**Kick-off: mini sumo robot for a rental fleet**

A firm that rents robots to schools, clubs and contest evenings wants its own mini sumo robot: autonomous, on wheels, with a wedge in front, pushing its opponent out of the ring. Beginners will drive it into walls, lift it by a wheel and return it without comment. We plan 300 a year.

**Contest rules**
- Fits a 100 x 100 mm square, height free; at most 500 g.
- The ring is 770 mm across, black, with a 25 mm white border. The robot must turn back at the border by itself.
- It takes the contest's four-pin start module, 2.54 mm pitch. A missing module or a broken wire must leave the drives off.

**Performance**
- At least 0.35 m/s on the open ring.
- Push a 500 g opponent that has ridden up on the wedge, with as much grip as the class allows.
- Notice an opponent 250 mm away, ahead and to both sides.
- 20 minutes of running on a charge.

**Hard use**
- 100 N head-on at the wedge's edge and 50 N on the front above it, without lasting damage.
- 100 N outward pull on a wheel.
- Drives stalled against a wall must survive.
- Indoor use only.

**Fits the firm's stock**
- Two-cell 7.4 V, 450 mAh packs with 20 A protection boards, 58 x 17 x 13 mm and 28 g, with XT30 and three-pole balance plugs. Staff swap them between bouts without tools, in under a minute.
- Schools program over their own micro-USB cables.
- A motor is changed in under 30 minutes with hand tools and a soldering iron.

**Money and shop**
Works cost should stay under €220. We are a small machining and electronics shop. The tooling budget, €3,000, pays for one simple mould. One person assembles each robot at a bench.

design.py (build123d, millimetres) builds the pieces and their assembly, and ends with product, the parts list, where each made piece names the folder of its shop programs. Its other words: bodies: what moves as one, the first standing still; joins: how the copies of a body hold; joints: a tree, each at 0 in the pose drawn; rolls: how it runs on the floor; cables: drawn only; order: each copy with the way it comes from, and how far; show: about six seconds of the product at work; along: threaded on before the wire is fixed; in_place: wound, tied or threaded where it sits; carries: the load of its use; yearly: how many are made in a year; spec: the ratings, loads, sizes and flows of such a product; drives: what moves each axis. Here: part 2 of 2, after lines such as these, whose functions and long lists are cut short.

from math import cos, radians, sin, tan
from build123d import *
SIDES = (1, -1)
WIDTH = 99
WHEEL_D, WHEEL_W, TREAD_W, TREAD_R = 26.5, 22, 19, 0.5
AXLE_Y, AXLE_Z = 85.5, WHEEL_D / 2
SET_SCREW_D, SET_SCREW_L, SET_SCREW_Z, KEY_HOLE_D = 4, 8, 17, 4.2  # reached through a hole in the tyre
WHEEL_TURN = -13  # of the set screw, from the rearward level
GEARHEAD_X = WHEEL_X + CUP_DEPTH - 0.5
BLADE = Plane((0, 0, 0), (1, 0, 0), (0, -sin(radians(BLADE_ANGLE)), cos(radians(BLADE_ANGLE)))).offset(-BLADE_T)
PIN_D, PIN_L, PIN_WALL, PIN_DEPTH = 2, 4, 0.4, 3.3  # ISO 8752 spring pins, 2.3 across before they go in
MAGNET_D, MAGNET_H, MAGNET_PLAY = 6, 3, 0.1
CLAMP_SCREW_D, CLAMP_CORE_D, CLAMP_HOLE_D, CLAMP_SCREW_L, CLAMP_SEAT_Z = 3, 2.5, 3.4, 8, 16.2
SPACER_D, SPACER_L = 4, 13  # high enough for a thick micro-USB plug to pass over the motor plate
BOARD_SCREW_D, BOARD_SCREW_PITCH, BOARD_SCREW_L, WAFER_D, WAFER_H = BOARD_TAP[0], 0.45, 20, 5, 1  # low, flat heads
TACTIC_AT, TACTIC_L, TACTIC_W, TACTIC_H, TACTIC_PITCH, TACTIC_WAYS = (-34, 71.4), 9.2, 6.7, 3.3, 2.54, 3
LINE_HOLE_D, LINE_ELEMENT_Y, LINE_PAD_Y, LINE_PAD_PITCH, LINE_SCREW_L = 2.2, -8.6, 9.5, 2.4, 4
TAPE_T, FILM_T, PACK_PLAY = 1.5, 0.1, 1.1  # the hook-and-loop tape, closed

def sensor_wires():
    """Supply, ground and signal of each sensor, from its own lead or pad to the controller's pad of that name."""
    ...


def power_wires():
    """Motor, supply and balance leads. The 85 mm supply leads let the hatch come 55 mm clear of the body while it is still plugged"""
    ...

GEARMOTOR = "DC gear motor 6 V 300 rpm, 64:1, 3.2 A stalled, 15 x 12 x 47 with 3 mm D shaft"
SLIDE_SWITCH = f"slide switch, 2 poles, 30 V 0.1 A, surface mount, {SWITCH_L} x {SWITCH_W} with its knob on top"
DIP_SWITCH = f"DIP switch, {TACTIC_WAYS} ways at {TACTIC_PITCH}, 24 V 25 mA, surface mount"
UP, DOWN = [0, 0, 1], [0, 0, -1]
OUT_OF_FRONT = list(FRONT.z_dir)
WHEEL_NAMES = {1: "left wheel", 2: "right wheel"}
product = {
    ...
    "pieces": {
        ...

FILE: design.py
        "Motor shaft": {"bought": GEARMOTOR, "material": "steel", "finish": "steel", "grams": 0.6},
        "Opponent sensor": {"bought": "infrared opponent sensor 5 V 15 mA, digital output, 300 to 600 mm", "material": "ABS", "finish": "black plastic", "grams": 4},
        "Power switch": {"bought": SLIDE_SWITCH, "material": "PA6-GF30", "finish": "black plastic", "grams": 0.2},
        "Switch cover": {"bought": SLIDE_SWITCH, "material": "steel", "finish": "nickel", "grams": 0.1},
        "Switch knob": {"bought": SLIDE_SWITCH, "material": "PA6-GF30", "finish": "#e4dfc8 plastic", "grams": 0.01},
        "Tactic switch": {"bought": DIP_SWITCH, "material": "PPS-GF40", "finish": "black plastic", "grams": 0.35},
        "Tactic slider": {"bought": DIP_SWITCH, "material": "PA6-GF30", "finish": "white plastic", "grams": 0.01},
        "Coil": {"bought": "shielded power inductor MSS1038, 33 uH, 2 A", "material": "ferrite", "finish": "#6a6a6e plastic", "grams": 1.3},
        "Battery": {"bought": "lithium polymer battery 2S 7.4 V 450 mAh 45C with 20 A protection board", "material": "pouch cells", "finish": "silver plastic", "grams": 28},
        "Battery plug": {"bought": "XT30U-F plug, 2 poles, 15 A", "material": "PA6", "finish": "yellow plastic", "grams": 0.9},
        "Supply socket": {"bought": "XT30U-M socket, 2 poles, 15 A", "material": "PA6", "finish": "yellow plastic", "grams": 0.9},
        "Balance plug": {"bought": "JST XH plug, 3 poles", "material": "PA6", "finish": "white plastic", "grams": 0.3},
        "Hook and loop tape": {"bought": f"self-adhesive low-profile hook-and-loop tape, {TAPE_T} mm closed", "material": "PA6", "finish": "black plastic", "grams": 0.6},
        "Magnet": {"bought": f"neodymium disc magnet N42, {MAGNET_D} x {MAGNET_H}", "material": "neodymium", "finish": "nickel", "grams": 0.6},
        "Insulating film": {"bought": "PVC insulating tape 0.1 mm", "material": "PVC", "finish": "black plastic", "grams": 0.3},
        "Spacer": {"bought": f"nylon spacer for M2.5, {SPACER_D} x {SPACER_L}", "material": "PA6", "finish": "white plastic", "grams": 0.1},
        "Spring pin": {"bought": f"slotted spring pin ISO 8752 {PIN_D} x {PIN_L}", "material": "spring steel", "finish": "blackened steel", "grams": 0.06},
        # Every screw goes in with medium threadlocker, which no join names
        "Clamp screw": {"bought": f"ISO4762 M3x{CLAMP_SCREW_L}", "finish": "blackened steel"},
        "Set screw": {"bought": f"ISO4026 M4x{SET_SCREW_L}", "finish": "blackened steel"},
        "Board screw": {"bought": f"wafer head machine screw M{BOARD_SCREW_D} x {BOARD_SCREW_L}, cross recess, head {WAFER_D} x {WAFER_H}", "material": "steel", "finish": "zinc steel",
                        "grams": 0.8, "threads": [{"male": True, "d": BOARD_SCREW_D, "pitch": BOARD_SCREW_PITCH, "from": [0, 0, 0], "to": [0, 0, -BOARD_SCREW_L]}]},
        "Line sensor screw": {"bought": f"ISO7045 M2x{LINE_SCREW_L}"},
    },
    "bodies": {"chassis": ["Body-1"], **{name: [f"{piece}-{n}" for piece in ("Motor shaft", "Hub", "Tyre", "Set screw")] for n, name in WHEEL_NAMES.items()}},
    "joins": [
        ["Blade-1", "Body-1", "glue"],
        ["Front plate-1", "Body-1", "glue"],
        *[[f"Spring pin-{n}", "Body-1", "press"] for n in (1, 2)],
        *[[f"Tyre-{n}", f"Hub-{n}", "overmould"] for n in (1, 2)],
        *[[f"Opponent sensor-{n}", "Body-1", "glue"] for n in range(1, 6)],
        *[join for n in (1, 2, 3) for join in ([f"Magnet-{n}", "Body-1", "glue"], ["Hatch-1", f"Magnet-{n}", "magnet"])],
        ["Tag divider-1", "Body-1", "glue"],
        # Reflowed with the controller's other parts
        *[[piece, "Controller-1", "solder"] for piece in ("Power switch-1", "Tactic switch-1", "Coil-1")],
        *[[f"{pad}-{n}", on, "glue"] for pad, on in (("Board pad", "Motor plate-1"), ("Motor pad", "Body-1")) for n in (1, 2)],
        *[[piece, "Hatch-1", "glue"] for piece in ("Plug holder-1", "Hook and loop tape-1")],
        *[[piece, "Battery-1", "glue"] for piece in ("Hook and loop tape-1", "Insulating film-1")],
        ["Supply socket-1", "Battery plug-1", "press"],
        *[[piece, "Plug holder-1", "clamp"] for piece in ("Supply socket-1", "Battery plug-1", "Balance plug-1")],
    ],
    "joints": [{"name": name, "type": "hinge", "on": "chassis", "moves": name, "at": [s * GEARHEAD_X, AXLE_Y, AXLE_Z], "axis": [1, 0, 0]}
               for s, name in zip(SIDES, WHEEL_NAMES.values())],
    # Torques and speed are the gearmotor's at its rated 6 V; the pack's 7.4 V gives a quarter more.
    "drives": [{"joint": name, "by": [f"Gearhead-{n}", f"Motor shaft-{n}"], "rated": 0.12, "peak": 0.38, "speed": 1800, "brake": False} for n, name in WHEEL_NAMES.items()],
    "rolls": {"along": [0, -1, 0], "wheels": [[name, f"Tyre-{n}"] for n, name in WHEEL_NAMES.items()]},
    # Rails
    #   Pack, 7.4 V (8.4 V full), 20 A: red and black leads through the XT30 plug to J1. The hatch comes off by hand; then the plug is pulled
    #     to isolate the robot, and the pack is charged on the hatch or peeled off it and swapped.
    #   VM, 7.4 V: about 1 A when the tyres slip, 7 A with both motors stalled, 14 A for some 20 ms when both reverse from full speed on a full pack.
    #     From J1 through the 15 A fuse F1, through Q1 and Q2, which the slide switch turns on and which block a reversed pack, and through the
    #     shunt R12. D1 clamps what the motors feed back. The processor reads the voltage through R10 and R11.
    #   +5V, 1 A, of which 0.2 A is used: the step-down converter U4, for the processor U1 and all sensors. It holds 5 V down to a VM of 5.4 V;
    #     a reversal pulls the 7.4 V pack to 5.8 V.
    # Loads
    #   Left and right motor, 1.9 ohm, 4 A stalled on a full pack and 7 A in a reversal: two leads each from the pads M1 and M2. Each has a
    #     power transistor on top of the board (Q4, Q5), which feeds its bridge of four 12 A transistors underneath (Q6 to Q13, driven by U2 and U3);
    #     U5 reads the shunt for the processor, which cuts the drives when over 2.5 A flows for half a second.
    #   Five opponent sensors, 15 mA each: three wires each to J4 to J8, digital inputs.
    #   Two line sensors, 20 mA each: three wires each to J9 and J10, analogue inputs.
    #   The micro-B USB socket J12 only programs the processor and feeds nothing; the array U6 guards its data lines against static.
    # Stop
    #   The slide switch SW1 cuts VM. Q4 and Q5 feed the bridges only while the kill line is high, and R2 holds it low: with no start module or a broken
    #   wire they are off. The contest's own module, which is no part of the robot, raises the line on J11.
    #   Nothing else raises it: the processor has no link to the line, so practice takes a module too.
    #   There are no brakes and no encoders.
    # The leads are soldered to the controller, which saves the height of plugs, and sleeved on motor tags and plugs; solder and sleeves are left off
    "cables": [*sensor_wires(), *power_wires()],
    "order": [
        {"put": ["Body-1"]},
        {"put": ["Spring pin-1", "Spring pin-2"], "from": OUT_OF_FRONT, "travel": 15},
        {"put": ["Line sensor-1", "Line sensor-2"], "from": DOWN, "travel": 15},
        {"put": ["Line sensor screw-1", "Line sensor screw-2"], "from": DOWN, "travel": 15},
        {"put": [f"Magnet-{n}" for n in (1, 2, 3)], "from": DOWN, "travel": 15},
        {"put": ["Motor pad-1", "Motor pad-2", "Tag divider-1"], "from": UP, "travel": 25},
        *[{"put": [f"Motor-{n}", f"Gearhead-{n}", f"Motor shaft-{n}"], "from": UP, "travel": 30} for n in (1, 2)],
        {"group": "clamp", "steps": [{"put": ["Motor plate-1"]}, {"put": ["Board pad-1", "Board pad-2"], "from": UP, "travel": 15}]},
        {"put": ["@clamp"], "from": UP, "travel": 20},
        {"put": [f"Clamp screw-{n}" for n in range(1, 5)], "from": DOWN, "travel": 30},
        *[step for n, s in zip(WHEEL_NAMES, SIDES) for step in (
            {"group": f"wheel {n}", "steps": [{"put": [f"Hub-{n}"]}, {"put": [f"Tyre-{n}"], "in_place": "poured"}]},
            {"put": [f"@wheel {n}"], "from": [s, 0, 0], "travel": 30},
            {"put": [f"Set screw-{n}"], "from": [0, cos(radians(WHEEL_TURN)), sin(radians(WHEEL_TURN))], "travel": 20})],
        {"put": [f"Opponent sensor-{n}" for n in range(1, 6)], "from": UP, "travel": 25},
        {"put": ["Spacer-1", "Spacer-2"], "from": UP, "travel": 20},
        {"group": "board", "steps": [{"put": ["Controller-1"]}, {"put": ["Coil-1"], "from": UP, "travel": 15},
                                     {"put": ["Power switch-1", "Switch cover-1", "Switch knob-1"], "from": UP, "travel": 15},
                                     {"put": ["Tactic switch-1", *(f"Tactic slider-{n + 1}" for n in range(TACTIC_WAYS))], "from": UP, "travel": 15}]},
        {"put": ["@board"], "from": UP, "travel": 20},
        {"put": ["Board screw-1", "Board screw-2"], "from": UP, "travel": 30},
        {"put": ["Front plate-1"], "from": OUT_OF_FRONT, "travel": 20},
        {"put": ["Blade-1"], "from": list(BLADE.z_dir), "travel": 20},
        {"group": "pack", "steps": [{"put": ["Battery-1"]}, {"put": ["Insulating film-1"], "from": UP, "travel": 25}]},
        # The socket hangs from the controller through the well; the pack is plugged to it last, below the body.
        {"group": "plugs", "steps": [{"put": ["Supply socket-1"]}, {"put": ["Battery plug-1"], "from": [-1, 0, 0], "travel": 15}]},
        {"group": "hatch", "steps": [{"put": ["Hatch-1"]}, {"put": ["Plug holder-1", "Hook and loop tape-1"], "from": UP, "travel": 15},
                                     {"put": ["@pack"], "from": UP, "travel": 20}, {"put": ["Balance plug-1"], "from": UP, "travel": 15},
                                     {"put": ["@plugs"], "from": UP, "travel": 15}]},
        {"put": ["@hatch"], "from": DOWN, "travel": 30},
    ],
    "show": [{"move": {"roll": 40}, "seconds": 1.2}, {"move": {"roll": 200}, "seconds": 0.8}, {"move": {"roll": 240}, "seconds": 1.2},
             {"move": {"roll": -40}, "seconds": 1.8}, {"move": {"roll": 0}, "seconds": 1}],
    # An opponent of the class rides on the blade.
    "carries": [{"on": ["Blade-1"], "newtons": 5}],
    # The loads are a head-on meeting of two robots of the class, and the stalled drive.
    "spec": {"size": [WIDTH, AXLE_Y + WHEEL_D / 2, None], "grams": 490, "volts": 7.4,
             "loads": [{"on": "Blade-1", "newtons": 100, "way": [0, 1, 0]}, {"on": "Front plate-1", "newtons": 50, "way": [0, 1, 0]},
                       *({"joint": name, "newton_metres": 0.38} for name in WHEEL_NAMES.values())]},
}
